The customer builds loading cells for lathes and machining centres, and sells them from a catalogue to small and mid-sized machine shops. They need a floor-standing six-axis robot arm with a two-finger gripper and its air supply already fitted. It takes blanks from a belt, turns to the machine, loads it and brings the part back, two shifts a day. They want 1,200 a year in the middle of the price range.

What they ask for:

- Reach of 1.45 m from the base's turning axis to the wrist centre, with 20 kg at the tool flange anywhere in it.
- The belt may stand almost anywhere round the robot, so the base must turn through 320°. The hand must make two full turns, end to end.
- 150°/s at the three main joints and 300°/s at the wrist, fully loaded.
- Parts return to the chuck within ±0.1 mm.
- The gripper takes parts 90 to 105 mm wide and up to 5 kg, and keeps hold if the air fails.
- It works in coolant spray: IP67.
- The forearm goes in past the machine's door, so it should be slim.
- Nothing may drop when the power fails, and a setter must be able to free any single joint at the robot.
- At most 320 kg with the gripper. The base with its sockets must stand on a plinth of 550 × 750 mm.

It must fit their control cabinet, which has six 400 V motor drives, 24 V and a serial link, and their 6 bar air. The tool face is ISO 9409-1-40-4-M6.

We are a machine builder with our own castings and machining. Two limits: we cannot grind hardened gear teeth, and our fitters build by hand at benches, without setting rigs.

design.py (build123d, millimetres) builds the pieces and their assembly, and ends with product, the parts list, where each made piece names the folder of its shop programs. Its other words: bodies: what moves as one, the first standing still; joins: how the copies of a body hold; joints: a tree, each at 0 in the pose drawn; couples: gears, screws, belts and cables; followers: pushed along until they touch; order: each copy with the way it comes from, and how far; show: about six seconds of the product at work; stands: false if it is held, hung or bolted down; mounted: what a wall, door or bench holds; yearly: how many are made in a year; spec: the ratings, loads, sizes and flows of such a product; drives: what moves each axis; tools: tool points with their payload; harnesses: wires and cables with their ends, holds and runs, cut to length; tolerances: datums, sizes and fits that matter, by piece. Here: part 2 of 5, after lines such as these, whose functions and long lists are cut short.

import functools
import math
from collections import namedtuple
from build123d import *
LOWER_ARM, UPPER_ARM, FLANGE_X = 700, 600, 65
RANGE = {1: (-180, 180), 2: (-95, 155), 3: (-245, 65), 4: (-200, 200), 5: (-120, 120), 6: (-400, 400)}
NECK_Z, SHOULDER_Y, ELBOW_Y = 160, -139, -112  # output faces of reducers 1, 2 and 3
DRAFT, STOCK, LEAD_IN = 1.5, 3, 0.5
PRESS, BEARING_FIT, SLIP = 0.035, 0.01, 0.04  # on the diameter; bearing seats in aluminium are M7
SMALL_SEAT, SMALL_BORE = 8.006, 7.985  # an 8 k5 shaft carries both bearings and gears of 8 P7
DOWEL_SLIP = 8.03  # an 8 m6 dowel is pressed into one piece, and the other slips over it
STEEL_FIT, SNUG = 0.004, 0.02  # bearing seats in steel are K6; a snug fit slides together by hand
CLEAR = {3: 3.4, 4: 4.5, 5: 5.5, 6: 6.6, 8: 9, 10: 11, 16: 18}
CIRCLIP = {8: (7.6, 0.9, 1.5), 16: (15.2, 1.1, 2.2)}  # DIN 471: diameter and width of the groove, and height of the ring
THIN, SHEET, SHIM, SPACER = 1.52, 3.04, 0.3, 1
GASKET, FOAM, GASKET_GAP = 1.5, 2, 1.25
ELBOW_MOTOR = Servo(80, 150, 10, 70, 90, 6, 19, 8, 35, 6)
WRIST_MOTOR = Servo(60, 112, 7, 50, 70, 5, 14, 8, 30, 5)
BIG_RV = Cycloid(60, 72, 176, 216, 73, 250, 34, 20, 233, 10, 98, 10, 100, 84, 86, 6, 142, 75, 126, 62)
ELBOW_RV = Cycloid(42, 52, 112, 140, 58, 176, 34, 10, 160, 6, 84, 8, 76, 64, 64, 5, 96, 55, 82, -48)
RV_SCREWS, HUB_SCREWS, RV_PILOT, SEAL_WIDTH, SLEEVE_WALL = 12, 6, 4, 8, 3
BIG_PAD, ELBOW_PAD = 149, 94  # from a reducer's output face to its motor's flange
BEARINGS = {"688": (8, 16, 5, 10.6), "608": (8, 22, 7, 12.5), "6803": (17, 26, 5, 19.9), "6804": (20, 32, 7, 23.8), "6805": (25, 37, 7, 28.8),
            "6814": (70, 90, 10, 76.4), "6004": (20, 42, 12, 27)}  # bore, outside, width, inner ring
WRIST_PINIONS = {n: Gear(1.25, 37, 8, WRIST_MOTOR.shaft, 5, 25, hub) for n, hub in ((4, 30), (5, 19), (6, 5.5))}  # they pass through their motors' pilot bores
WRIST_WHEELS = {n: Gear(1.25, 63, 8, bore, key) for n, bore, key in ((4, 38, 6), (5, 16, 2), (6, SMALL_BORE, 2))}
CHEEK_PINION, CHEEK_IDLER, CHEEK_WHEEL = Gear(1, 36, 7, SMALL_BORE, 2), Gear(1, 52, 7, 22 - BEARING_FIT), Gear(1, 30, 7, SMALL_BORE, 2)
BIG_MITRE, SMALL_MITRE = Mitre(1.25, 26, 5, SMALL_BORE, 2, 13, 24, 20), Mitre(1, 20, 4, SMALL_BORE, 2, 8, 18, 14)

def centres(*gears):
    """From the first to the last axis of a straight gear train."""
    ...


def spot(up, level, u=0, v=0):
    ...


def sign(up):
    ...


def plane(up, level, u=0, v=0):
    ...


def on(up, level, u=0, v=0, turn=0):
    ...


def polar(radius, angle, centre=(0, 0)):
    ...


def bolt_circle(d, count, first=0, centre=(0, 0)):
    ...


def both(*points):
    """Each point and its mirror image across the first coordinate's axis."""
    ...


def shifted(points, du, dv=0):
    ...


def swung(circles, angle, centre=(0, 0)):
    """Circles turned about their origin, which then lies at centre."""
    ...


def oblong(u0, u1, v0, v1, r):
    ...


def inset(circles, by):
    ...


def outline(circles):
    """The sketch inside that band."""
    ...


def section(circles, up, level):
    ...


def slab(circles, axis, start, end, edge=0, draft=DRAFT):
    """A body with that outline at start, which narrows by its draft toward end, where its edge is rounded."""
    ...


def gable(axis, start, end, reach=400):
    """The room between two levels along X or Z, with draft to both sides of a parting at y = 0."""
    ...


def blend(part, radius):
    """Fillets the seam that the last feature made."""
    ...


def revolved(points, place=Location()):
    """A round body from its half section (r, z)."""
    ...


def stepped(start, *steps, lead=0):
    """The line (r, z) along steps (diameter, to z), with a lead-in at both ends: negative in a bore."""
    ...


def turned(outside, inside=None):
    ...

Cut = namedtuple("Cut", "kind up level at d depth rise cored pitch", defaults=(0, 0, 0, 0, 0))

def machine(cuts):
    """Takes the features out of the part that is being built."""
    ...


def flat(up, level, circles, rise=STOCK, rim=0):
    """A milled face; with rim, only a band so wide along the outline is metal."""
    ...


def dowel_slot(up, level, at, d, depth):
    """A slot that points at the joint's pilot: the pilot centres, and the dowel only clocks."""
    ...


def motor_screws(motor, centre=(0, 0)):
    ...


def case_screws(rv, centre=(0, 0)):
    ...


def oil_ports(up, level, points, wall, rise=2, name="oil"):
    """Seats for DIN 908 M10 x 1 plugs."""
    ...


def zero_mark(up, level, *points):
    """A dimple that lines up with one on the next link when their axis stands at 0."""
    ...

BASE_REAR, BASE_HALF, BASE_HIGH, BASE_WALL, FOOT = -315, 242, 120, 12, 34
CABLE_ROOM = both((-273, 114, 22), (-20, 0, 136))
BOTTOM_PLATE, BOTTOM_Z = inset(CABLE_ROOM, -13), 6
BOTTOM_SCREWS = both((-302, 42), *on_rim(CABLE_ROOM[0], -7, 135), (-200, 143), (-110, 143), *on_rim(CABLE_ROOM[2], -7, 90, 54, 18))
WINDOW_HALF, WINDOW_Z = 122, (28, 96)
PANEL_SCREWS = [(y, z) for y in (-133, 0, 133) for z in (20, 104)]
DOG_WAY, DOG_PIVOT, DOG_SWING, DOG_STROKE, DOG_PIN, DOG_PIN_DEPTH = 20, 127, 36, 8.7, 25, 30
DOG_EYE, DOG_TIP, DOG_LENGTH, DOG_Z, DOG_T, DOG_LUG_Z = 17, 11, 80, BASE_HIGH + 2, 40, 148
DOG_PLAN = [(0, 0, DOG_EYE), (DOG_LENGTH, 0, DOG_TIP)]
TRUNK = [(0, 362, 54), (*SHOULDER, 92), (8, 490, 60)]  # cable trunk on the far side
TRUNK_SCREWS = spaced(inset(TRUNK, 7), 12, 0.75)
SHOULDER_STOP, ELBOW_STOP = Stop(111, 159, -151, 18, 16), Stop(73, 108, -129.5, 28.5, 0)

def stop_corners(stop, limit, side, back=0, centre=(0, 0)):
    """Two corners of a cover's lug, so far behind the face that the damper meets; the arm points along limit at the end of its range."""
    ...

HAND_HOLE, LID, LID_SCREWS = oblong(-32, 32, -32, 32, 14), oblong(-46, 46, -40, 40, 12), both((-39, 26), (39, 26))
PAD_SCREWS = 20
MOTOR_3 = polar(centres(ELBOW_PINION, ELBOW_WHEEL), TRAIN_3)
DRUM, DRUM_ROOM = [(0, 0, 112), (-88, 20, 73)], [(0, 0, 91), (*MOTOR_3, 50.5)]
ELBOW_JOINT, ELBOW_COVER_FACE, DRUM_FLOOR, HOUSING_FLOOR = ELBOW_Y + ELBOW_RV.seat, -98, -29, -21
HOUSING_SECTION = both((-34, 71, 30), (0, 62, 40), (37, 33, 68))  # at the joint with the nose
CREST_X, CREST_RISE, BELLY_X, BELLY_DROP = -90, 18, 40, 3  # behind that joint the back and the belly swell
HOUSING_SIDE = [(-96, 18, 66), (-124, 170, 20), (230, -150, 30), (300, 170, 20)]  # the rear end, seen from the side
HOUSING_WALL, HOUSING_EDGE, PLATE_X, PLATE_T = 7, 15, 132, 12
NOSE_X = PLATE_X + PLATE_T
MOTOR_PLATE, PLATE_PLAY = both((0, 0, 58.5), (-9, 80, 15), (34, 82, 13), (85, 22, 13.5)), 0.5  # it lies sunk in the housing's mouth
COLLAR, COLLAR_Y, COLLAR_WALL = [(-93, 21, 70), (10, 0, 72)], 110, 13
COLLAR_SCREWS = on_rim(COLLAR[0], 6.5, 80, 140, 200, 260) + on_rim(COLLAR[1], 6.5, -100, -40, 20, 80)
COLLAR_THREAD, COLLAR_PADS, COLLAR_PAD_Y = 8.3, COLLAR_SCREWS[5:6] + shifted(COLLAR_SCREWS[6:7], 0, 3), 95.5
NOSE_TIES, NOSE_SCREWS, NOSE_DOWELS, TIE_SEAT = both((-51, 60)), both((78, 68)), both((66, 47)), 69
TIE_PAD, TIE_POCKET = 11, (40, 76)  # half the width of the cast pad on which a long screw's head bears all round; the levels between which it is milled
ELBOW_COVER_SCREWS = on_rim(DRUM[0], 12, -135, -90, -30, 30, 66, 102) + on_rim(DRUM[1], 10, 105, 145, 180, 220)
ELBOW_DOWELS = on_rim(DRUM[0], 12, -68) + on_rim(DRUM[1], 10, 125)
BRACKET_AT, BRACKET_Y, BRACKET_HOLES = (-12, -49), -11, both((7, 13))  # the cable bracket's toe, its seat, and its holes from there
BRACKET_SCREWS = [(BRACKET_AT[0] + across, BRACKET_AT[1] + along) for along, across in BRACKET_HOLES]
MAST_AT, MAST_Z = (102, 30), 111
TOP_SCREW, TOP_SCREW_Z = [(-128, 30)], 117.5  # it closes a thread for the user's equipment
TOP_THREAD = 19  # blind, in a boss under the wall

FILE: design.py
HOUSING_CUTS = {
    "cover face": flat("-Y", ELBOW_JOINT, DRUM, rim=24),
    "cover screws": Cut("tap", "-Y", ELBOW_JOINT, ELBOW_COVER_SCREWS, 6, 14),
    "cover dowels": Cut("ream", "-Y", ELBOW_JOINT, ELBOW_DOWELS, 8, 10),
    "sleeve": Cut("bore", "-Y", ELBOW_Y + ELBOW_RV.seal_at, [(0, 0)], ELBOW_RV.bore + 4, 16, STOCK),
    "seal face": Cut("bore", "-Y", ELBOW_Y + ELBOW_RV.seal_at, [(0, 0)], 76, 0, STOCK, ELBOW_RV.bore + 4),
    "seal": Cut("seat", "-Y", ELBOW_Y + ELBOW_RV.seal_at, [(0, 0)], ELBOW_RV.seal, SEAL_WIDTH, cored=46),
    "motor screws": Cut("tap", "-Y", DRUM_FLOOR, motor_screws(ELBOW_MOTOR, MOTOR_3), 6, 15.5, 4),
    "bracket screws": Cut("tap", "-Y", DRUM_FLOOR, BRACKET_SCREWS, 6, BRACKET_Y - DRUM_FLOOR + 4.5, 1),
    **{f"tie seat {k}": Cut("pocket", "-Y", y + 8, oblong(TIE_SEAT - 32, TIE_SEAT, *sorted(math.copysign(v, z) for v in TIE_POCKET), 8.5), rise=y + 8 - ELBOW_JOINT)
       for k, (y, z) in enumerate(NOSE_TIES, 1)},
    "collar face": flat("+Y", COLLAR_Y, inset(COLLAR, -2), rim=16),
    "motor pilot": Cut("seat", "+Y", ELBOW_Y + ELBOW_PAD, [MOTOR_3], ELBOW_MOTOR.pilot, 12, STOCK),
    "motor pad": Cut("bore", "+Y", ELBOW_Y + ELBOW_PAD, [MOTOR_3], 110, 0, STOCK, ELBOW_MOTOR.pilot - 1),
    "bracket seats": Cut("bore", "+Y", BRACKET_Y, BRACKET_SCREWS, 20, 0, STOCK),
    "cover rim screws": Cut("tap", "+Y", COLLAR_Y, COLLAR_SCREWS, 5, COLLAR_THREAD),
    "front face": flat("+X", NOSE_X, inset(HOUSING_SECTION, -1), 6),
    "plate recess": Cut("pocket", "+X", NOSE_X, inset(MOTOR_PLATE, -PLATE_PLAY), 0, PLATE_T + PLATE_PLAY),
    "nose ties": Cut("drill", "+X", NOSE_X, NOSE_TIES, CLEAR[8], NOSE_X - TIE_SEAT + 1),
    "nose screws": Cut("tap", "+X", NOSE_X, NOSE_SCREWS, 8, 18),
    "nose dowels": Cut("ream", "+X", PLATE_X - PLATE_PLAY, NOSE_DOWELS, DOWEL_SLIP, 11),
    "mast pad": flat("+Z", MAST_Z, oblong(MAST_AT[0] - 15, MAST_AT[0] + 15, -10, 58, 2)),
    "mast screws": Cut("tap", "+Z", MAST_Z, shifted(both((0, PAD_SCREWS / 2)), *MAST_AT), 6, 15),
    "top screw seat": Cut("bore", "+Z", TOP_SCREW_Z, TOP_SCREW, 20, 0, STOCK),
    "top screw": Cut("tap", "+Z", TOP_SCREW_Z, TOP_SCREW, 10, TOP_THREAD),
}


def housing_section(x):
    rise, drop = (swell * (1 - ((max(x, least) - at) / (NOSE_X - at)) ** 2) for at, swell, least in ((CREST_X, CREST_RISE, x), (BELLY_X, BELLY_DROP, CREST_X)))
    return [(y, z + (rise if z > 0 else -drop), r) for y, z, r in HOUSING_SECTION]


def housing_box(wall=0):
    """With wall, the room inside, which runs on straight through the mouth."""
    with BuildPart() as box:
        loft([section(inset(housing_section(min(x, NOSE_X) if wall else x), wall), "+X", x) for x in range(NOSE_X - 350, NOSE_X + 51, 50)])
        loft([section(inset(HOUSING_SIDE, wall + crown), "+Y", y) for y, crown in ((-110, 9), (0, 0), (110, 9))], mode=Mode.INTERSECT)
        blend(box, HOUSING_EDGE - wall)
    return box.solid()


@functools.cache
def arm_housing_skin():
    with BuildPart() as part:
        add(housing_box())
        add(gable("X", -300, NOSE_X + 5), mode=Mode.INTERSECT)
        add(slab(DRUM, "Y", 0, ELBOW_JOINT - STOCK, draft=1.2) + slab(DRUM, "Y", 0, 10, 8))
        add(slab(inset(COLLAR, -2), "Y", 0, COLLAR_Y + STOCK, draft=1.1) + slab(inset(COLLAR, -2), "Y", 0, -9, 7))
        for level in (-8, 56):
            add(slab(oblong(MAST_AT[0] - 15, MAST_AT[0] + 15, 90, MAST_Z + STOCK, 4), "Y", 0, level))
        with BuildPart(mode=Mode.SUBTRACT):  # gearcase
            add(slab(DRUM_ROOM, "Y", ELBOW_JOINT - STOCK - 1, DRUM_FLOOR, 3))
            add(slab([(0, 0, 36)], "Y", 0, ELBOW_Y + ELBOW_RV.seal_at - 2), mode=Mode.SUBTRACT)
            for y, z in NOSE_TIES:
                add(slab(oblong(TIE_SEAT - STOCK, TIE_SEAT + 2 * TIE_PAD, z - TIE_PAD, z + TIE_PAD, 4), "Y", HOUSING_FLOOR, y - TIE_PAD, 1.5), mode=Mode.SUBTRACT)
    return part.solid()


@functools.cache
def arm_housing_room():
    """The motor room, open to the front and through the collar."""
    with BuildPart() as room:
        add(housing_box(HOUSING_WALL))
        split(bisect_by=plane("+Y", HOUSING_FLOOR))
        for (y, z), pin in zip(NOSE_SCREWS, NOSE_DOWELS):
            add(slab([(*pin, 10), (y, z, 12), (y + 24, z, 18)], "X", NOSE_X + 60, PLATE_X - 19, 5, draft=0), mode=Mode.SUBTRACT)
        for boss in BRACKET_SCREWS:
            add(slab([(*boss, 8)], "Y", HOUSING_FLOOR - 5, BRACKET_Y + 2), mode=Mode.SUBTRACT)
        add(slab([(*TOP_SCREW[0], 11)], "Z", TOP_SCREW_Z, TOP_SCREW_Z - TOP_THREAD - 10, 4), mode=Mode.SUBTRACT)
        for pad in COLLAR_PADS:
            add(slab([(*pad, 6)], "Y", COLLAR_Y, COLLAR_PAD_Y, 1), mode=Mode.SUBTRACT)
        for pad in ((*MOTOR_3, 52), (0, 0, 31)):
            add(slab([pad], "Y", HOUSING_FLOOR - 5, ELBOW_Y + ELBOW_PAD + 2), mode=Mode.SUBTRACT)
        add(slab(inset(COLLAR, COLLAR_WALL), "Y", COLLAR_Y + STOCK, 40, draft=0.5))
    return room.solid()


def make_arm_housing():
    with BuildPart() as part:
        add(arm_housing_skin())
        add(arm_housing_room(), mode=Mode.SUBTRACT)
        machine(HOUSING_CUTS)
    return part.part


ELBOW_LUG = [corner for limit, side in zip(RANGE[3], (-1, 1)) for corner in stop_corners(ELBOW_STOP, limit - 90, side)]
ELBOW_COVER_CUTS = {
    "joint face": flat("+Y", ELBOW_JOINT, DRUM),
    "case seat": Cut("seat", "+Y", ELBOW_JOINT, [(0, 0)], ELBOW_RV.case, ELBOW_JOINT - ELBOW_COVER_FACE + 0.5, cored=130),
    "case screws": Cut("tap", "+Y", ELBOW_JOINT, case_screws(ELBOW_RV), 6, 12),
    "dowels": Cut("ream", "+Y", ELBOW_JOINT, ELBOW_DOWELS, DOWEL_SLIP, 11),
    "cover screws": Cut("drill", "+Y", ELBOW_JOINT, ELBOW_COVER_SCREWS, CLEAR[6], 15),
    "screw seats": Cut("bore", "-Y", ELBOW_JOINT - 13, ELBOW_COVER_SCREWS, 11, 0, 8),
    "zero mark": zero_mark("-Y", ELBOW_COVER_FACE, (0, 75)),
    **oil_ports("-Y", ELBOW_COVER_FACE + 2, [(-84, 58), (-118, 10)], 18, 3),
}


@functools.cache
def elbow_cover_casting():
    with BuildPart() as part:
        add(slab(inset(DRUM, 2), "Y", ELBOW_JOINT + STOCK, ELBOW_COVER_FACE, 5))
        add(slab(ELBOW_LUG, "Y", ELBOW_COVER_FACE + 4, ELBOW_STOP.seat + 3, 2))
        add(slab([(0, 0, ELBOW_RV.case / 2 - STOCK)], "Y", ELBOW_COVER_FACE - 1, ELBOW_JOINT + STOCK), mode=Mode.SUBTRACT)
    return part.solid()


def make_elbow_cover():
    with BuildPart() as part:
        add(elbow_cover_casting())
        machine(ELBOW_COVER_CUTS)
    return part.part


# ================================================================ motor plate, nose and arm tube
WRIST_TRAIN = {4: 0, 5: -79, 6: 79}  # the ways from axis 4 to the wrist motors: the shortest pinion lies under the back of the nose
WRIST_MOTORS = {n: polar(centres(WRIST_PINIONS[n], WRIST_WHEELS[n]), angle) for n, angle in WRIST_TRAIN.items()}
GEAR_X = {n: PLATE_X + WRIST_MOTOR.shoulder + gear.hub_length for n, gear in WRIST_PINIONS.items()}
NOSE_END, NOSE_BORE, NOSE_MOUTH, NOSE_LUG = 312, 85, 90, 20
TUBE_BEARING_X, TUBE_SEAL_X, TUBE_SEAL = 290, NOSE_END - SEAL_WIDTH, 75
NOSE_CONE, NOSE_FADE, NOSE_SWELL, NOSE_ROWS = (72, 52), 66, {4: 68, 5: 34}, 17  # radii at both ends; length of the shoulder, and how much longer it is over these pinions
WAVE_4_X, WAVE_4_FLANGE, WAVE_4_CIRCLE, WAVE_4_OUT, WAVE_4_PILOT = 196, 107, 96, 42, 32
CARRIER_X, CARRIER_D, CARRIER_SCREWS = 463, 90, bolt_circle(82, 4, 45)  # the front bearing of shafts 5 and 6
WAVE_6_X, WAVE_6_FLANGE, WAVE_6_CIRCLE, WAVE_6_PILOT, WAVE_6_LENGTH = 29, 62, 55, 34, 25
WAVE_SCREWS = 8
MOTOR_PLATE_SCREWS, MOTOR_PLATE_SINK = both((-28, 55), (50, 62)), 6.5  # they keep the gearcase shut when the forearm is off


def wave_screws(circle):
    return bolt_circle(circle, WAVE_SCREWS, 22.5)


MOTOR_PLATE_CUTS = {
    "bearing": Cut("seat", "+X", NOSE_X, [(0, 0)], 22 - BEARING_FIT, 7),
    "bearing relief": Cut("bore", "+X", NOSE_X - 7, [(0, 0)], 18, 1.5),
    "plate screws": Cut("drill", "+X", NOSE_X, MOTOR_PLATE_SCREWS, CLEAR[6], PLATE_T - MOTOR_PLATE_SINK + 1),
    "dowels": Cut("ream", "+X", NOSE_X, NOSE_DOWELS, DOWEL_SLIP, PLATE_T + 0.5),
    "motor pilots": Cut("seat", "-X", PLATE_X, list(WRIST_MOTORS.values()), WRIST_MOTOR.pilot, PLATE_T + 0.5),
    "motor screws": Cut("tap", "-X", PLATE_X, [p for c in WRIST_MOTORS.values() for p in motor_screws(WRIST_MOTOR, c)], 5, 8.3),
    "plate screw seats": Cut("bore", "-X", PLATE_X, MOTOR_PLATE_SCREWS, 11, MOTOR_PLATE_SINK),
}


def make_motor_plate():
    with BuildPart() as part:
        extrude(section(MOTOR_PLATE, "+X", PLATE_X), PLATE_T, dir=(1, 0, 0))
        machine(MOTOR_PLATE_CUTS)
    return part.part


NOSE_CUTS = {
    "joint face": flat("-X", NOSE_X, inset(HOUSING_SECTION, -1)),
    "flange seat": Cut("bore", "-X", WAVE_4_X, [(0, 0)], WAVE_4_FLANGE + 2, 0, WAVE_4_X - NOSE_X, 74),
    "case screws": Cut("tap", "-X", WAVE_4_X, wave_screws(WAVE_4_CIRCLE), 5, 9.3),
    "dowels": Cut("ream", "-X", NOSE_X, NOSE_DOWELS, 8, 10),
    "nose screws": Cut("drill", "-X", NOSE_X, NOSE_SCREWS, CLEAR[8], NOSE_LUG + 1),
    "nose ties": Cut("tap", "-X", NOSE_X, NOSE_TIES, 8, 17),
    "plate screws": Cut("tap", "-X", NOSE_X, MOTOR_PLATE_SCREWS, 6, 12.5),
    "mouth": flat("+X", NOSE_END, [(0, 0, 56)]),
    "main bore": Cut("seat", "+X", NOSE_END, [(0, 0)], NOSE_BORE, NOSE_END - WAVE_4_X + 1, cored=70),
    "bearing seat": Cut("seat", "+X", NOSE_END, [(0, 0)], NOSE_MOUTH - BEARING_FIT, NOSE_END - TUBE_BEARING_X, cored=NOSE_BORE - 1),
    "screw seats": Cut("bore", "+X", NOSE_X + NOSE_LUG, NOSE_SCREWS, 18, 0, 45),
    **oil_ports("+X", 181, [(15, -77)], 12, 45),
    "zero mark": zero_mark("+Y", 52.5, (NOSE_END - 5, 0)),
}


def nose_section(x):
    """The housing's skin runs on without a crease, and falls in a short shoulder to a slim cone. The shoulder is longest over pinions 4 and 5."""
    points, circles = [], housing_section(x)
    cone = NOSE_CONE[0] + (NOSE_CONE[1] - NOSE_CONE[0]) * (x - NOSE_X) / (NOSE_END - NOSE_X)
    for angle in range(0, 360, 4):
        full = min(max(u * math.cos(math.radians(angle + a)) + v * math.sin(math.radians(angle + a)) + r for u, v, r in circles) / math.cos(math.radians(a)) for a in range(-60, 61))
        fade = NOSE_FADE + sum(more * math.cos(math.radians(angle - WRIST_TRAIN[n]) / 2) ** 12 for n, more in NOSE_SWELL.items())
        share = math.cos(min(1, (x - NOSE_X + STOCK) / fade) * math.pi / 2) ** 2
        points.append(spot("X", x, *polar(min(full - (x - NOSE_X) * math.tan(math.radians(DRAFT)), cone + max(0, full - cone) * share), angle)))
    return Face(Wire([Edge.make_spline(points, periodic=True, parameters=list(range(len(points) + 1)))]))


@functools.cache
def nose_skin():
    with BuildPart() as part:
        loft([nose_section(NOSE_X - STOCK + k * (NOSE_END - NOSE_X + 2 * STOCK) / NOSE_ROWS) for k in range(NOSE_ROWS + 1)])
    return part.solid()


@functools.cache
def nose_room():
    """The gearcase and the bore."""
    with BuildPart() as room:
        add(slab([(0, 0, 52)], "X", NOSE_X - STOCK - 2, WAVE_4_X - STOCK, 3))
        for n, centre in WRIST_MOTORS.items():
            gear = WRIST_PINIONS[n]
            add(slab([(0, 0, 44 - n), (*centre, gear.module * (gear.teeth + 2) / 2 + 4)], "X", NOSE_X - STOCK - 2, GEAR_X[n] + gear.width + 3, 3))
        add(slab([(*WRIST_MOTORS[6], 13)], "X", NOSE_X, PLATE_X + WRIST_MOTOR.reach + 3, 2))
        add(slab([(0, 0, NOSE_BORE / 2 - 2.5)], "X", WAVE_4_X - 10, NOSE_END + 5, draft=1.1))
    return room.solid()


def make_nose():
    with BuildPart() as part:
        add(nose_skin())
        add(nose_room(), mode=Mode.SUBTRACT)
        machine(NOSE_CUTS)
    return part.part


# The tube is drawn along z, at the arm's x.
TUBE_FOOT, TUBE_START, WRIST_X, TUBE_FLOOR = WAVE_4_X + 40, 314, 468, 49
# The floor is so thick that a boring bar reaches it from the mouth, and faces it for the washers of eight long screws
FLOOR_X, FLOOR_D, FLOOR_RELIEF = TUBE_FOOT + TUBE_FLOOR, 55, 34
# Three seals keep the grease in the nose and in the wrist, and the tube dry: one on shaft 5 at each end of the tube, and one between the shafts
SHAFT_SEAL, INNER_SEAL = (22, 32, 7), (10, 14, 3)  # shaft, bore, width
FOOT_SEAL_END, TRACK_X = TUBE_FOOT + 4 + SHAFT_SEAL[2], TUBE_BEARING_X + 11
TUBE_LINE = [(51, TUBE_START - 2), (47.5, 360), (45, 405), (47, 422), (56, 443), (60, 457), (60, WRIST_X + 5)]
# The neck, with a hardened track for the seal pressed on, slides through the seal and into the bearing, which are in the nose already.
TUBE_NECK = [(33.5, TUBE_FOOT), (34, TUBE_FOOT + LEAD_IN), (34, TUBE_BEARING_X - 4), *stepped(TUBE_BEARING_X - 1, (70 - SNUG, TRACK_X - LEAD_IN)),
             *stepped(TRACK_X + LEAD_IN, (70.06, TUBE_START)), (54, TUBE_START)]
TUBE_PILOT = [(WAVE_4_PILOT / 2 + LEAD_IN, TUBE_FOOT), *stepped(TUBE_FOOT + LEAD_IN, (WAVE_4_PILOT, FOOT_SEAL_END), (26, FLOOR_X + 4))]
TUBE_WELL = stepped(FLOOR_X - 1, (FLOOR_RELIEF, FLOOR_X), (FLOOR_D, 324))
TUBE_MOUTH = [(CARRIER_D / 2 + LEAD_IN, WRIST_X), *stepped(WRIST_X - LEAD_IN, (CARRIER_D, CARRIER_X), (72, 420))]
TUBE_ROOM = [(11, TUBE_FOOT - 30), (11, FLOOR_X + 2.5), (FLOOR_D / 2 - 2.5, FLOOR_X + 2.5), (FLOOR_D / 2 - 2.5, 318), (40, 335), (37, 405), (37, 420), (33, 428), (33, WRIST_X + 40)]
WRIST_SCREW_WAYS = (72, 108, 252, 288)
WRIST_SCREWS = [polar(54, angle) for angle in WRIST_SCREW_WAYS]
WRIST_DOWEL, FOOT_DOWEL = [(0, 52)], [(28, 0)]
TUBE_CUTS = {
    "foot screws": Cut("drill", "-Z", TUBE_FOOT, wave_screws(WAVE_4_OUT), CLEAR[5], TUBE_FLOOR + 1),
    "foot dowel slot": dowel_slot("-Z", TUBE_FOOT, FOOT_DOWEL[0], 5, 7),
    "carrier screws": Cut("tap", "+Z", CARRIER_X, CARRIER_SCREWS, 4, 10),
    "wrist screws": Cut("tap", "+Z", WRIST_X, WRIST_SCREWS, 6, 13),
    "dowel": Cut("ream", "+Z", WRIST_X, WRIST_DOWEL, 5, 7),
    "zero mark": zero_mark("+X", 50.5, (0, TUBE_START + 5)),
}


@functools.cache
def arm_tube_skin():
    with BuildPart() as part:
        with BuildSketch(Plane.XZ):
            with BuildLine():
                flank = Spline(TUBE_LINE)
                Polyline(flank @ 1, (0, TUBE_LINE[-1][1]), (0, TUBE_FOOT - 5), (37, TUBE_FOOT - 5), (40.5, TUBE_START - 6), (43, TUBE_START - 3), flank @ 0)
            make_face()
        revolve(axis=Axis.Z)
        add(gable("Z", TUBE_FOOT - STOCK, WRIST_X + 4), mode=Mode.INTERSECT)
    return part.solid()


def make_arm_tube():
    with BuildPart() as part:
        add(arm_tube_skin())
        add(turned(TUBE_ROOM), mode=Mode.SUBTRACT)
        add(revolved([(0, TUBE_FOOT), *TUBE_NECK, (54, TUBE_FOOT - 9), (0, TUBE_FOOT - 9)]), mode=Mode.SUBTRACT)
        add(turned(TUBE_PILOT), mode=Mode.SUBTRACT)
        add(turned(TUBE_WELL), mode=Mode.SUBTRACT)
        add(turned([(65, WRIST_X + 9), (65, WRIST_X), *TUBE_MOUTH]), mode=Mode.SUBTRACT)
        machine(TUBE_CUTS)
    return part.part


# ================================================================ wrist
# The left cheek holds the gears of axis 5 and, last, its reducer; the right one holds the gears of axis 6.
CHEEK = {5: "+Y", 6: "-Y"}
CHEEK_FACE, WRIST_HALF, CHEEK_DEPTH = 50, 67, 12  # the covers' joint and crown; the depth of a gear room
CHEEK_FLOOR = {5: CHEEK_FACE, 6: 42}
CHEEK_GEAR = {n: floor + CHEEK_DEPTH - CHEEK_IDLER.width - 1 for n, floor in CHEEK_FLOOR.items()}
CROSS_X, CHEEK_IDLER_X = UPPER_ARM - centres(CHEEK_PINION, CHEEK_IDLER, CHEEK_WHEEL), UPPER_ARM - centres(CHEEK_IDLER, CHEEK_WHEEL)
FORK_R, SLOT_HALF, SLOT_X = 46, 32, 538
# Housing and covers share one skin: the tube's circle flows into a rounded section, which ends in a barrel about axis 5.
WRIST_ROOT, WRIST_FORK = (60, 60, 59), (WRIST_HALF, FORK_R, 25)  # half width, half height, corner radius
WRIST_FLOW, WRIST_CROWN, COVER_GAP = (42, 66, 84), 2, 0.5  # the lengths over which each of these changes; degrees; behind the covers
CHEEK_ROOM = [(CROSS_X, 0, 27), (CHEEK_IDLER_X, 0, 28), (UPPER_ARM, 0, 27.5)]
# The left cover's skin falls away at the rear, so its room is stepped: shallow over the cartridge's flange and screws, and deep only round the gears
CHEEK_STEP, CHEEK_WELL = 7, [(CROSS_X, 0, 20), *CHEEK_ROOM[1:]]
SIDE_SCREWS = both((490, 24), (570, 34), (UPPER_ARM + 39.3, 0))
BEVEL_ROOM = oblong(-SLOT_HALF, SLOT_HALF, -30, 30, 8)
# Each cross shaft is built on the bench in a cartridge, and a shim under its flange sets the mesh of its mitre gear
Cartridge = namedtuple("Cartridge", "body bearing mitre")
CARTRIDGES = {5: Cartridge(36, "608", BIG_MITRE), 6: Cartridge(25, "688", SMALL_MITRE)}
CARTRIDGE_FLANGE, CARTRIDGE_SCREWS, CHEEK_PIN_D = 52, bolt_circle(45, 3), 6
BEND_D, BEND_PILOT, BEND_FACE, BEND_SEAT, BEND_FLANGE, BEND_LENGTH, BEND_SPIGOT, BEND_RATIO = 70, 56, 23, 39, 10, 30, 20, 57  # the reducer of axis 5, sunk into the tilt housing
BEND_CASE_SCREWS, BEND_SCREWS, BEND_DOWEL = bolt_circle(64, 12, 15), bolt_circle(42, 8)[1:], [(17, 0)]


def cheek_cuts(name, n):
    up, face, floor = CHEEK[n], sign(CHEEK[n]) * CHEEK_FACE, sign(CHEEK[n]) * CHEEK_FLOOR[n]
    wall = CHEEK_FLOOR[n] - SLOT_HALF
    return {
        f"{name} face": flat(up, face, oblong(WRIST_X - 8, UPPER_ARM + FORK_R + 4, -56, 56, 5), 6),
        **({f"{name} gear room": Cut("pocket", up, face, CHEEK_ROOM, 0, abs(face - floor))} if floor != face else {}),
        f"{name} cartridge seat": Cut("seat", up, floor, [(CROSS_X, 0)], CARTRIDGES[n].body, wall + 2),
        f"{name} cartridge screws": Cut("tap", up, floor, [(CROSS_X - u, v) for u, v in CARTRIDGE_SCREWS], 3, 9),
        f"{name} grease ways": Cut("drill", up, floor, both((CROSS_X + 16, 23.5)), 5.8, wall + 5),
        f"{name} idler pin": Cut("ream", up, floor, [(CHEEK_IDLER_X, 0)], CHEEK_PIN_D, 11),
        f"{name} cover screws": Cut("tap", up, face, SIDE_SCREWS, 3, 8),
    }


WRIST_CUTS = {
    **cheek_cuts("left", 5), **cheek_cuts("right", 6),
    "reducer room": Cut("bore", "+Y", CHEEK_FACE, [(UPPER_ARM, 0)], BEND_D + 1, CHEEK_FACE - BEND_SEAT),
    "reducer seat": Cut("seat", "+Y", BEND_SEAT, [(UPPER_ARM, 0)], BEND_PILOT, BEND_SEAT - SLOT_HALF + STOCK),
    "reducer screws": Cut("tap", "+Y", BEND_SEAT, shifted(BEND_CASE_SCREWS, UPPER_ARM), 3, 7),
    "trunnion seat": Cut("seat", "-Y", -CHEEK_FLOOR[6], [(UPPER_ARM, 0)], CARTRIDGES[6].body, CHEEK_FLOOR[6] - SLOT_HALF + STOCK),
    "trunnion screws": Cut("tap", "-Y", -CHEEK_FLOOR[6], shifted(CARTRIDGE_SCREWS, UPPER_ARM), 3, 9),
    "rear face": flat("-X", WRIST_X, [(0, 0, 62)], 4),
    "pilot": Cut("seat", "-X", WRIST_X, [(0, 0)], CARRIER_D, 8, cored=56),
    "wrist screws": Cut("drill", "-X", WRIST_X, WRIST_SCREWS, CLEAR[6], 12),
    "dowel": Cut("ream", "-X", WRIST_X, WRIST_DOWEL, 5, 6),
    "screw seats": Cut("bore", "+X", WRIST_X + 10, [polar(55.5, angle) for angle in WRIST_SCREW_WAYS], 13.5, 0, 56),  # set outward, so that they leave no feather edge
    "upper slot": Cut("pocket", "+Z", 0, oblong(SLOT_X, UPPER_ARM + FORK_R + 14, -SLOT_HALF, SLOT_HALF, 8.5), 6, 0.5, 52),
    "lower slot": Cut("pocket", "-Z", 0, oblong(SLOT_X, UPPER_ARM + FORK_R + 14, -SLOT_HALF, SLOT_HALF, 8.5), 6, 0.5, 52),
    **oil_ports("-Z", -44.5, [(CROSS_X + 5, 0)], 15, 7),  # axis 4 turns it up for filling
    "zero mark": zero_mark("+Z", FORK_R, (UPPER_ARM, -SLOT_HALF - 4)),
}


def wrist_section(x):
    wide, high, r = (root + (fork - root) * math.sin(min(1, max(0, x - WRIST_X) / flow) * math.pi / 2) ** 2 for root, fork, flow in zip(WRIST_ROOT, WRIST_FORK, WRIST_FLOW))
    corner = high - r - (wide - r) * math.tan(math.radians(WRIST_CROWN))
    return section(both((r - wide, corner, r), (0, high - r, r), (wide - r, corner, r)), "+X", x)


@functools.cache
def wrist_skin():
    with BuildPart() as part:
        loft([wrist_section(x) for x in range(WRIST_X - 12, UPPER_ARM + 1, 12)])
        revolve(wrist_section(UPPER_ARM).split(Plane.XY), Axis((UPPER_ARM, 0, 0), (0, 1, 0)), 180)
    return part.solid()


def wrist_slice(rear, start, end):
    """What lies of that skin in front of rear, and between two levels along y."""
    with BuildPart() as part:
        add(wrist_skin())
        add(gable("X", rear, 2 * UPPER_ARM) & slab([(UPPER_ARM, 0, 200)], "Y", start, end), mode=Mode.INTERSECT)
    return part.solid()


def wrist_housing_skin():
    return wrist_slice(WRIST_X - 4, -CHEEK_FACE - 2, CHEEK_FACE + 2)


def wrist_housing_rooms():
    """The room of the mitre gears, and the slot as cast."""
    return [slab(BEVEL_ROOM, "X", WRIST_X - 50, SLOT_X - 4, 4, draft=0),
            slab(oblong(SLOT_X + 2.5, UPPER_ARM + FORK_R + 25, 2.5 - SLOT_HALF, SLOT_HALF - 2.5, 6), "Z", -70, 70, draft=0)]


def make_wrist_housing():
    with BuildPart() as part:
        add(wrist_housing_skin())
        add(wrist_housing_rooms(), mode=Mode.SUBTRACT)
        machine(WRIST_CUTS)
    return part.part


# Both side covers are drawn on the left; the right one is turned over, and carries a hose clamp.
WRIST_CLAMP_X, CLAMP_SPAN = 549, 42
SIDE_COVER = both((WRIST_X + COVER_GAP + 12, 22, 12), (UPPER_ARM, 0, 66))  # this outline rounds the rear corners, and blunts the edge there


def side_cover_cuts(n):
    own = {5: {"gear well": Cut("pocket", "-Y", CHEEK_FACE + CHEEK_STEP, CHEEK_WELL, 0, CHEEK_DEPTH - CHEEK_STEP),
               "reducer room": Cut("bore", "-Y", CHEEK_FACE, [(UPPER_ARM, 0)], BEND_D + 1, 3, cored=54)},
           6: {"clamp screws": Cut("tap", "+Y", WRIST_HALF, [(WRIST_CLAMP_X + side * CLAMP_SPAN / 2, 0) for side in (-1, 1)], 6, 15)}}
    return {"joint face": flat("-Y", CHEEK_FACE, oblong(WRIST_X - 2, UPPER_ARM + FORK_R + 2, -FORK_R, FORK_R, 5), 2),
            "gear room": Cut("pocket", "-Y", CHEEK_FACE, CHEEK_ROOM, 0, min(CHEEK_STEP, CHEEK_FLOOR[n] + CHEEK_DEPTH - CHEEK_FACE)),
            "screw seats": Cut("bore", "+Y", CHEEK_FACE + 4, SIDE_SCREWS, 6, 0, 13),
            "screws": Cut("drill", "+Y", CHEEK_FACE + 4, SIDE_SCREWS, CLEAR[3], 4.3), **own[n]}


def side_cover_casting():
    with BuildPart() as part:
        add(wrist_skin())
        add(slab(SIDE_COVER, "Y", CHEEK_FACE - 2, WRIST_HALF + 2), mode=Mode.INTERSECT)
    return part.solid()


def side_cover(n):
    with BuildPart() as part:
        add(side_cover_casting())
        machine(side_cover_cuts(n))
    return part.part


def make_left_cover():
    return side_cover(5)


def make_right_cover():
    return side_cover(6)


# The tilt housing has its origin at the wrist centre and x along axis 6.
# It is screwed to the reducer of axis 5, whose crossed rollers locate it; its right side floats on the mitre shaft's cartridge.
TILT_HALF, TILT_SEAL = SLOT_HALF - 1, 5
TILT_BEARING_Y = TILT_HALF - TILT_SEAL - BEARINGS["6805"][2]
TILT_SIDE = [(-3.2, 0, 31), *both((WAVE_6_X - 2, 27, 4.5))]
TURN_SCREWS, TURN_HEADS = bolt_circle(WAVE_6_CIRCLE, WAVE_SCREWS)[1:], 19  # the eighth would meet the reducer of axis 5; the heads lie sunk
TORQUE_ROD = (26, -25.5)  # it keeps the gripper's rotary feed-through from turning
TILT_CUTS = {
    "left face": flat("+Y", TILT_HALF, inset(TILT_SIDE, -1), 2),
    "reducer face": Cut("pocket", "+Y", TILT_HALF, [(-16, 0, 38), (0, 0, BEND_PILOT / 2 + 0.5), (WAVE_6_X - 4, 0, 9)], 0, TILT_HALF - BEND_FACE),
    "reducer pilot": Cut("seat", "+Y", BEND_FACE, [(0, 0)], BEND_SPIGOT, 4),
    "reducer screws": Cut("tap", "+Y", BEND_FACE, BEND_SCREWS, 5, 11.5),
    "reducer dowel": Cut("ream", "+Y", BEND_FACE, BEND_DOWEL, 4, 4.5),
    "right face": flat("-Y", -TILT_HALF, inset(TILT_SIDE, -1), 2),
    "bearing seat": Cut("seat", "-Y", -TILT_HALF, [(0, 0)], 37 - BEARING_FIT, TILT_HALF - TILT_BEARING_Y),
    "trunnion way": Cut("bore", "-Y", -TILT_BEARING_Y, [(0, 0)], 33.5, TILT_BEARING_Y),
    **oil_ports("-Z", -30, [(3, -5)], 16),
    "zero marks": zero_mark("+Z", 30.5, (0, 5 - TILT_HALF), (WAVE_6_X - 14, 0)),
    "front face": flat("+X", WAVE_6_X, oblong(-35, 35, -35, 35, 3), 4),
    "mitre room": Cut("bore", "+X", WAVE_6_X, [(0, 0)], 26, WAVE_6_X),
    "case pilot": Cut("seat", "+X", WAVE_6_X, [(0, 0)], WAVE_6_PILOT, 4.5, cored=26),
    "case screws": Cut("tap", "+X", WAVE_6_X, TURN_SCREWS, 3, 7),
    "torque rod": Cut("tap", "+X", WAVE_6_X, [TORQUE_ROD], 5, 9),
}


def tilt_housing_casting():
    return slab(TILT_SIDE, "Y", 0, TILT_HALF + 2, 3) + slab(TILT_SIDE, "Y", 0, -TILT_HALF - 2, 3)


def make_tilt_housing():
    with BuildPart() as part:
        add(tilt_housing_casting())
        machine(TILT_CUTS)
    return part.part


# ================================================================ moulded covers and their gaskets
Dome = namedtuple("Dome", "outline screws height edge")
FRAME_COVER, ARM_COVER = Dome(TRUNK, TRUNK_SCREWS, 52, 24), Dome(COLLAR, COLLAR_SCREWS, 60, 20)
DOME_WALL, DOME_FLANGE = 3, 13.5
BUSH_D, BUSH_LENGTH, BUSH_HOLE = 7, 5, 7.2  # a steel bush takes each screw's force, and sets the gasket's gap
DOME_RIM = BUSH_LENGTH - GASKET_GAP


def dome_outside(cover):
    with BuildPart() as part:
        add(slab(cover.outline, "Z", 0, DOME_RIM))
        add(slab(inset(cover.outline, DOME_FLANGE), "Z", 0, cover.height, cover.edge, draft=3))
        blend(part, DOME_WALL / 2)
    return part.solid()


def dome_inside(cover):
    return slab(inset(cover.outline, DOME_FLANGE + DOME_WALL), "Z", 0, cover.height - DOME_WALL, cover.edge - DOME_WALL, draft=3)


def flipped(cover):
    """The same cover as seen from +y, where it sits."""
    return cover._replace(outline=[(u, -v, r) for u, v, r in cover.outline], screws=[(u, -v) for u, v in cover.screws])


def dome(cover):
    with BuildPart() as part:
        add(dome_outside(cover))
        add(dome_inside(cover), mode=Mode.SUBTRACT)
        with Locations(cover.screws):
            Hole(BUSH_HOLE / 2, BUSH_LENGTH)
    return part.part


def make_frame_cover():
    return dome(flipped(FRAME_COVER))


def make_arm_cover():
    return dome(flipped(ARM_COVER))


# ================================================================ cable liners
# Each snaps into a reducer's sleeve. Its bell mouth stands out into the hub, and keeps the wires off the steel, the iron and the screw heads.
LINER_WALL, LINER_PLAY, LINER_BELL, LINER_BARB, LINER_TIP, LINER_DRAFT = 2, 0.15, 10, 0.4, 3.5, 1.1
LINER_MOUTH = {BIG_RV: -31, ELBOW_RV: -27}


def liner_waist(rv):
    """The narrowest place (r, z) of the bore, from which it has draft both ways."""
    half = (rv.sleeve - LINER_MOUTH[rv] - LINER_BELL) / 2
    return rv.bore / 2 - SLEEVE_WALL - LINER_PLAY - LINER_WALL - half * math.tan(math.radians(LINER_DRAFT)), rv.sleeve - half


def liner(rv):
    seat, mouth, barb, collar = rv.bore / 2 - SLEEVE_WALL, LINER_MOUTH[rv], rv.sleeve + LINER_PLAY, -RV_PILOT
    outer, bell, tip = seat - LINER_PLAY, mouth + LINER_BELL, rv.sleeve + LINER_TIP
    inner = outer - LINER_WALL
    with BuildPart() as part:
        with BuildSketch(Plane.XZ) as half:
            with BuildLine():
                lip, back = (CenterArc((inner + LINER_BELL, bell), r, 180, 90) for r in (LINER_BELL, LINER_BELL - LINER_WALL))
                Line(lip @ 1, back @ 1)
                Polyline(back @ 0, (outer, collar - LINER_WALL), (rv.bore / 2, collar - LINER_WALL), (rv.bore / 2, collar), (outer, collar), (outer, barb),
                         (seat + LINER_BARB, barb), (seat + LINER_BARB, barb + LEAD_IN), (outer - LEAD_IN, tip), (inner, tip), liner_waist(rv), lip @ 0)
            make_face()
            fillet(half.vertices().sort_by_distance((inner, tip, 0))[0], 1.2)
        revolve(axis=Axis.Z)
    return part.part


def make_main_liner():
    return liner(BIG_RV)


def make_elbow_liner():
    return liner(ELBOW_RV)


# ================================================================ flat pieces
Plate = namedtuple("Plate", "thickness outline holes windows cuts", defaults=((), {}))


def holes(d, points):
    return [(u, v, d) for u, v in points]


def plate(sizes):
    with BuildPart() as part:
        with BuildSketch():
            add(outline(sizes.outline))
            for u, v, d in sizes.holes:
                with Locations((u, v)):
                    Circle(d / 2, mode=Mode.SUBTRACT)
            for window in sizes.windows:
                add(outline(window), mode=Mode.SUBTRACT)
        extrude(amount=sizes.thickness)
        machine(sizes.cuts)
    return part.part


def rim_gasket(cover):
    return Plate(FOAM, cover.outline, holes(BUSH_D, cover.screws), [inset(cover.outline, 14)])


# On the connector plate u and v are the base's y and z; its top side looks into the base.
PANEL_T, SOCKET_GASKET = 6.35, 0.8
PANEL_X = BASE_REAR - GASKET_GAP - PANEL_T
POWER_AT, SIGNAL_AT, GUARD_AT, TRAY_AT = (72, 62), (2, 78), (-74, 84), (-47, 31)
POWER_SCREWS, SIGNAL_SCREWS = shifted(both((-41.5, 16), (41.5, 16)), *POWER_AT), bolt_circle(40, 4, 45, SIGNAL_AT)  # size 10B bulkhead housing; M23 with a 35 mm flange
BUTTONS = [(GUARD_AT[0] + 13 * (k - 2.5), GUARD_AT[1]) for k in range(6)]
GUARD_SCREWS = shifted(both((-44, 8), (44, 8)), *GUARD_AT)
BRAKE_BOARD_AT, BRAKE_HOLES = (GUARD_AT[0], 74), [(-39, -12), (39, -12), (-24, -1), (24, -1)]
TRAY_SCREWS = [(TRAY_AT[0] + u, 45) for u in (-55, 0, 55)]
EARTH_AT, EARTH_BAR, EARTH_WAYS, EARTH_PITCH = (POWER_AT[0], 90), (84, 8, 7), 9, 7
EARTH_HOLES, LUG_T, TOOTHED_T = [(-37, 0), (37, 0)], 0.8, 0.5
EARTH_SCREWS = shifted(EARTH_HOLES, *EARTH_AT)
STANDOFF, STANDOFF_D, BOARD_T = 10, 4.2, 1.6
POST_LENGTH, POST_STUD = 8, 3  # the brake board's posts stand on the plate's inner face, in blind threads
BRAKE_BOARD_Z, POST_THREAD = PANEL_T + POST_LENGTH, Cut("tap", "+Z", POST_LENGTH, [(0, 0)], 3, 5.2)

CONNECTOR_PLATE = Plate(PANEL_T, oblong(-142, 142, 11, 112, 6),
                        holes(CLEAR[5], PANEL_SCREWS) + holes(7, BUTTONS) + [(*SIGNAL_AT, 21)], [shifted(oblong(-33, 33, -18, 18, 3), *POWER_AT)],
                        {"threads": Cut("tap", "+Z", PANEL_T, POWER_SCREWS + SIGNAL_SCREWS + GUARD_SCREWS + TRAY_SCREWS + EARTH_SCREWS, 4, PANEL_T + 2),
                         "posts": Cut("tap", "+Z", PANEL_T, shifted(BRAKE_HOLES, *BRAKE_BOARD_AT), 3, POST_STUD + 0.8)})
PANEL_GASKET = Plate(FOAM, CONNECTOR_PLATE.outline, holes(CLEAR[5], PANEL_SCREWS), [oblong(-WINDOW_HALF, WINDOW_HALF, *WINDOW_Z, 10)])
BUTTON_GUARD = Plate(5, shifted(oblong(-53, 53, -17, 17, 9), *GUARD_AT), holes(CLEAR[4], GUARD_SCREWS), [shifted(oblong(-39, 39, -6, 6, 5), *GUARD_AT)])
BUTTON_SEAL = Plate(GASKET, BUTTON_GUARD.outline, BUTTON_GUARD.holes + holes(5.6, BUTTONS))  # it grips the plungers
FLOOR_PLATE = Plate(THIN, BOTTOM_PLATE, holes(CLEAR[5], BOTTOM_SCREWS))
ARM_LID = Plate(THIN, LID, holes(CLEAR[4], LID_SCREWS))
BOTTOM_GASKET = FLOOR_PLATE._replace(thickness=FOAM, windows=[CABLE_ROOM])
LID_GASKET = ARM_LID._replace(thickness=FOAM, windows=[HAND_HOLE])
FRAME_GASKET, ARM_GASKET = rim_gasket(flipped(FRAME_COVER)), rim_gasket(flipped(ARM_COVER))
BRAKE_BOARD = Plate(BOARD_T, oblong(-44, 44, -18, 18, 2), holes(3.2, BRAKE_HOLES))
MEASURING_HOLES, MEASURING_AT = both((-30, 60), (30, 60)), 72  # along the tray from its free end
MEASURING_BOARD = Plate(BOARD_T, oblong(-35, 35, -66, 66, 2), holes(3.2, MEASURING_HOLES))
CARTRIDGE_SHIMS = {n: Plate(SHIM, [(0, 0, CARTRIDGE_FLANGE / 2)], holes(CLEAR[3], CARTRIDGE_SCREWS) + [(0, 0, size.body + 1)]) for n, size in CARTRIDGES.items()}
CARRIER_SHIM = Plate(SHIM, [(0, 0, CARRIER_D / 2 - 0.3)], holes(CLEAR[4], CARRIER_SCREWS) + [(0, 0, 72)])
STOP_DOG = Plate(DOG_T, DOG_PLAN, [], [], {"eye": Cut("seat", "+Z", DOG_T, [(0, 0)], DOG_PIN + 0.1, DOG_T + 0.5)})


def make_connector_plate():
    return plate(CONNECTOR_PLATE)


def make_panel_gasket():
    return plate(PANEL_GASKET)


def make_button_guard():
    return plate(BUTTON_GUARD)


def make_button_seal():
    return plate(BUTTON_SEAL)


def make_bottom_plate():
    return plate(FLOOR_PLATE)


def make_arm_lid():
    return plate(ARM_LID)


def make_bottom_gasket():
    return plate(BOTTOM_GASKET)


def make_lid_gasket():
    return plate(LID_GASKET)


def make_frame_gasket():
    return plate(FRAME_GASKET)


def make_arm_gasket():
    return plate(ARM_GASKET)


def make_large_shim():
    return plate(CARTRIDGE_SHIMS[5])


def make_small_shim():
    return plate(CARTRIDGE_SHIMS[6])


def make_carrier_shim():
    return plate(CARRIER_SHIM)


def make_stop_dog():
    return plate(STOP_DOG)


def make_brake_board():
    return plate(BRAKE_BOARD)


def make_measuring_board():
    return plate(MEASURING_BOARD)


# ---------------------------------------------------------------- gripper plates (x runs on along axis 6)
GRIPPER_X, GRIPPER_PLATE_T, GRIPPER_SIZE = 117, 12, (62, 68, 44)
JAW_Y, JAW_T, JAW_TRAVEL = 43, 10, (-8, 12)
FINGER_X, FINGER_LENGTH, FINGER_T, PAD_T, PAD_SEAT = 124, 192, 8, 5, 3
GRIPPER_SCREWS, NECK_SCREWS, NECK_DOWEL, NECK_D, NECK_SPIGOT = both((-26, 15), (26, 15)), [(-7, 0), (7, 0)], [(0, -8.5)], 26, 2
JAW_SCREWS, PAD_HOLES = both((14, 12), (46, 12)), both((132, 11), (176, 11))
GRIPPER_PLATE = Plate(GRIPPER_PLATE_T, oblong(-34, 34, -22, 22, 3), [], [], {
    "neck seat": Cut("seat", "+Z", GRIPPER_PLATE_T, [(0, 0)], NECK_D, NECK_SPIGOT),
    "neck dowel": Cut("ream", "+Z", GRIPPER_PLATE_T - NECK_SPIGOT, [(u, -v) for u, v in NECK_DOWEL], 4, 4.5),
    "gripper screws": Cut("tap", "+Z", GRIPPER_PLATE_T, GRIPPER_SCREWS, 5, GRIPPER_PLATE_T + 2),
    "screw seats": Cut("bore", "-Z", 0, NECK_SCREWS, 11, 6.2),
    "neck screws": Cut("drill", "-Z", 0, NECK_SCREWS, CLEAR[6], GRIPPER_PLATE_T)})
FINGER = Plate(FINGER_T, oblong(0, FINGER_LENGTH, -22, 22, 2), [], [], {
    "jaw screws": Cut("drill", "+Z", FINGER_T, JAW_SCREWS + both(*[(46 + 16 * k, 12) for k in (1, 2, 3)]), CLEAR[6], FINGER_T + 0.5),
    "pad screws": Cut("tap", "+Z", FINGER_T, PAD_HOLES, 4, FINGER_T + 2)})
FINGER_PAD = Plate(PAD_T, oblong(116, FINGER_LENGTH, -22, 22, 3), holes(CLEAR[4], PAD_HOLES), [], {"screw seats": Cut("bore", "-Z", 0, PAD_HOLES, 8.5, PAD_SEAT)})
# The gripper's neck is a rotary feed-through, so that axis 6 winds up no hose. An arm on its stator carries the hose's end, clear of the cheek and of the open fingers
STATOR_X, STATOR_D, STATOR_TOP, STATOR_SIDE, STATOR_LUG = (76, 97), 38, 24, 21, (74, 82)
STATOR_ARM_X, STATOR_ARM_SCREWS, TOOL_BRACKET_Y, TOOL_BRACKET_SCREWS = 85, [(0, -6), (0, 14)], 95, both((0, 12))
STATOR_ARM = Plate(10, oblong(-9, 9, -14, TOOL_BRACKET_Y + 21, 4), [], [], {
    "screws": Cut("drill", "+Z", 10, STATOR_ARM_SCREWS, CLEAR[5], 10.5), "screw seats": Cut("bore", "+Z", 10, STATOR_ARM_SCREWS, 9.5, 5),
    "bracket screws": Cut("tap", "+Z", 10, shifted(TOOL_BRACKET_SCREWS, 0, TOOL_BRACKET_Y), 6, 12.5)})

# ---------------------------------------------------------------- hose clamps
HOSE_D = 21.5
Holder = namedtuple("Holder", "width high thick")
HOSE_CLAMP = Holder(58, 24, 16)
CLAMP_CUTS = {"screws": Cut("drill", "+Y", HOSE_CLAMP.high, [(side * CLAMP_SPAN / 2, HOSE_CLAMP.thick / 2) for side in (-1, 1)], CLEAR[6], HOSE_CLAMP.high + 0.5)}
FOOT_T, FOOT_CLAMP = 6.35, -32
MAST_SIZE, MAST_CLAMP, MAST_PLATE_CLAMP = (40, 20, 135), 100, 46
CLAMP_FOOT = Plate(FOOT_T, oblong(FOOT_CLAMP - 9, FOOT_CLAMP + 9, -29, 29, 3) + both((13, 5, 6)), holes(CLEAR[6], [(-PAD_SCREWS / 2, 0), (PAD_SCREWS / 2, 0)]), [],
                   {"clamp screws": Cut("tap", "+Z", FOOT_T, both((FOOT_CLAMP, CLAMP_SPAN / 2)), 6, FOOT_T + 2.5)})
MAST_SKEW = 27  # the top clamp points the hose toward the wrist
HEAD_HOLES = [polar(CLAMP_SPAN / 2, MAST_SKEW + side * 90, (FOOT_CLAMP, 0)) for side in (1, -1)]
MAST_HEAD = CLAMP_FOOT._replace(outline=swung(oblong(-9, 9, -29, 29, 3), MAST_SKEW, (FOOT_CLAMP, 0)) + both((13, 5, 6)), cuts={"clamp screws": Cut("tap", "+Z", FOOT_T, HEAD_HOLES, 6, FOOT_T + 2.5)})
MAST_PLATE = Plate(FOOT_T, both((0, 10, 9), (MAST_PLATE_CLAMP + 23, 3, 6)), holes(CLEAR[6], both((0, PAD_SCREWS / 2))), [],
                   {"clamp screws": Cut("tap", "+Z", FOOT_T, [(MAST_PLATE_CLAMP + side * CLAMP_SPAN / 2, 0) for side in (-1, 1)], 6, FOOT_T + 2.5)})
MAST_QUARTER = [(17, 3), (20, 3), (20, 9), (19, 10), (13, 10), (13, 6.5), (7, 6.5), (7, 10)]  # a grooved extrusion
MAST_PROFILE = [(a * u, b * v) for a, b in ((1, 1), (-1, 1), (-1, -1), (1, -1)) for u, v in MAST_QUARTER[::a * b]]
MAST_BORES = [(-PAD_SCREWS / 2, 0), (PAD_SCREWS / 2, 0)]
MAST_CUTS = {"plate screws": Cut("tap", "+Y", MAST_SIZE[1] / 2, shifted(both((0, PAD_SCREWS / 2)), 0, MAST_CLAMP), 6, 13.5)}


def make_mast():
    with BuildPart() as part:
        with BuildSketch():
            Polygon(*MAST_PROFILE, align=None)
            with Locations(MAST_BORES):
                Circle(CLEAR[6] / 2, mode=Mode.SUBTRACT)
        extrude(amount=MAST_SIZE[2])
        machine(MAST_CUTS)
    return part.part


def make_mast_head():
    return plate(MAST_HEAD)


def make_mast_plate():
    return plate(MAST_PLATE)


def make_gripper_plate():
    return plate(GRIPPER_PLATE)


def make_finger():
    return plate(FINGER)


def make_finger_pad():
    return plate(FINGER_PAD)


def make_clamp_foot():
    return plate(CLAMP_FOOT)


def make_stator_arm():
    return plate(STATOR_ARM)


def make_clamp_half():
    """The hose runs along z."""
    width, high, thick = HOSE_CLAMP
    with BuildPart() as part:
        with BuildSketch():
            add(outline(oblong(-width / 2, width / 2, 0, high, 1)))
            Circle(HOSE_D / 2, mode=Mode.SUBTRACT)
        extrude(amount=thick)
        machine(CLAMP_CUTS)
    return part.part


# ================================================================ bent brackets
# legs: the straight lengths; angles: positive folds up; holes and threads: (leg, along it, across, size)
Bracket = namedtuple("Bracket", "thickness width legs angles holes threads")
BEND_RADIUS = {THIN: 2, SHEET: 4}
BATTERY_AT, BATTERY_SPAN = (14, 34), 62
BOARD_TRAY = Bracket(THIN, 142, (112, 18), (90,),
                     [(1, v - TRAY_AT[1] - THIN - BEND_RADIUS[THIN], TRAY_AT[0] - u, CLEAR[4]) for u, v in TRAY_SCREWS] + [(0, MEASURING_AT + u, v, STANDOFF_D) for u, v in MEASURING_HOLES]
                     + [(0, BATTERY_AT[0], BATTERY_AT[1] + side * BATTERY_SPAN / 2, CLEAR[3]) for side in (-1, 1)], [])


def legs_of(bracket):
    """The place of each leg's underside, and of each bend's axis."""
    place, legs, bends = Location(), [], []
    for length, angle in zip(bracket.legs, bracket.angles):
        legs.append(place)
        lift = bracket.thickness + BEND_RADIUS[bracket.thickness] if angle > 0 else -BEND_RADIUS[bracket.thickness]
        bends.append(place * Pos(length, 0, lift))
        place = bends[-1] * Rot(0, -angle, 0) * Pos(0, 0, -lift)
    return legs + [place], bends


def bent(bracket):
    legs, bends = legs_of(bracket)
    with BuildPart() as part:
        for place, length in zip(legs, bracket.legs):
            with Locations(place):
                Box(length, bracket.width, bracket.thickness, align=(Align.MIN, Align.CENTER, Align.MIN))
        for place, length, bend, angle in zip(legs, bracket.legs, bends, bracket.angles):
            with BuildSketch(Plane(place * on("+X", length, 0, bracket.thickness / 2))):
                Rectangle(bracket.width, bracket.thickness)
            revolve(axis=Axis(bend.position, (0, -angle, 0)), revolution_arc=abs(angle))
        for leg, along, across, d in bracket.holes + bracket.threads:
            with Locations(legs[leg] * Pos(along, across, bracket.thickness / 2)):
                Hole(d / 2, bracket.thickness)
    return part.part


def make_board_tray():
    return bent(BOARD_TRAY)


# It holds the harness on axis 3, as far from the lower arm as the cover allows
CABLE_BRACKET = Bracket(SHEET, 42, (18, 103, 30), (83, 7), [(0, *hole, CLEAR[6]) for hole in BRACKET_HOLES], [(2, 22, -12, 6)])


def make_cable_bracket():
    return bent(CABLE_BRACKET)


TOOL_BRACKET_X, BLOW_AT, HOSE_END_AT = 50, (11, -13), (26, 4)
TOOL_BRACKET = Bracket(SHEET, 46, (50, 44), (50,), [*((0, STATOR_ARM_X - TOOL_BRACKET_X, v, CLEAR[6]) for _, v in TOOL_BRACKET_SCREWS), (1, *HOSE_END_AT, 20.5)], [(0, *BLOW_AT, 6)])


def make_tool_bracket():
    return bent(TOOL_BRACKET)


# ================================================================ turned pieces
# keys: (key width, shaft diameter, middle along z, length); the key seats look along +x. grooves, and recesses in the bore: (diameter, from z, to z).
Round = namedtuple("Round", "outside inside keys cuts grooves recesses", defaults=(None, (), {}, (), ()))


def sleeve(rv):
    bore = rv.bore - 2 * SLEEVE_WALL  # its far end stays square, for the liner's barb
    return Round(stepped(-RV_PILOT, (rv.bore + 0.06, 36), (rv.bore, rv.sleeve), lead=0.8), [(bore / 2 + 0.8, -RV_PILOT), *stepped(2 - RV_PILOT, (bore, rv.sleeve))])


def circlip_groove(n):
    d, width, _ = CIRCLIP[round(WRIST_WHEELS[n].bore)]
    return d, GEAR_X[n] - width, GEAR_X[n]


def cartridge_levels(n):
    """Both faces of both bearings, from the mitre gear outward."""
    width, start, end = BEARINGS[CARTRIDGES[n].bearing][2], CARTRIDGES[n].mitre.back + SPACER, CHEEK_GEAR[n] - SPACER
    return start, start + width, end - width, end


def cartridge(n):
    (start, low, high, end), d = cartridge_levels(n), BEARINGS[CARTRIDGES[n].bearing][1]
    return Round(stepped(start, (CARTRIDGES[n].body - SNUG, CHEEK_FLOOR[n] + SHIM), (CARTRIDGE_FLANGE, end), lead=LEAD_IN),
                 stepped(start, (d - STEEL_FIT, low), (d - 3, high), (d - STEEL_FIT, end), lead=-0.3), cuts={"screws": Cut("drill", "+Z", end, CARTRIDGE_SCREWS, CLEAR[3], 3)})


def cross_shaft(n):
    (_, low, high, _), gear, width = cartridge_levels(n), CARTRIDGES[n].mitre, CHEEK_PINION.width
    return Round(stepped(gear.front, (SMALL_SEAT, low), (10.5, high), (SMALL_SEAT, CHEEK_GEAR[n] + width), lead=0.3),
                 keys=[(2, 8, (gear.front + gear.back) / 2, KEY_LENGTH), (2, 8, CHEEK_GEAR[n] + width / 2, KEY_LENGTH)])
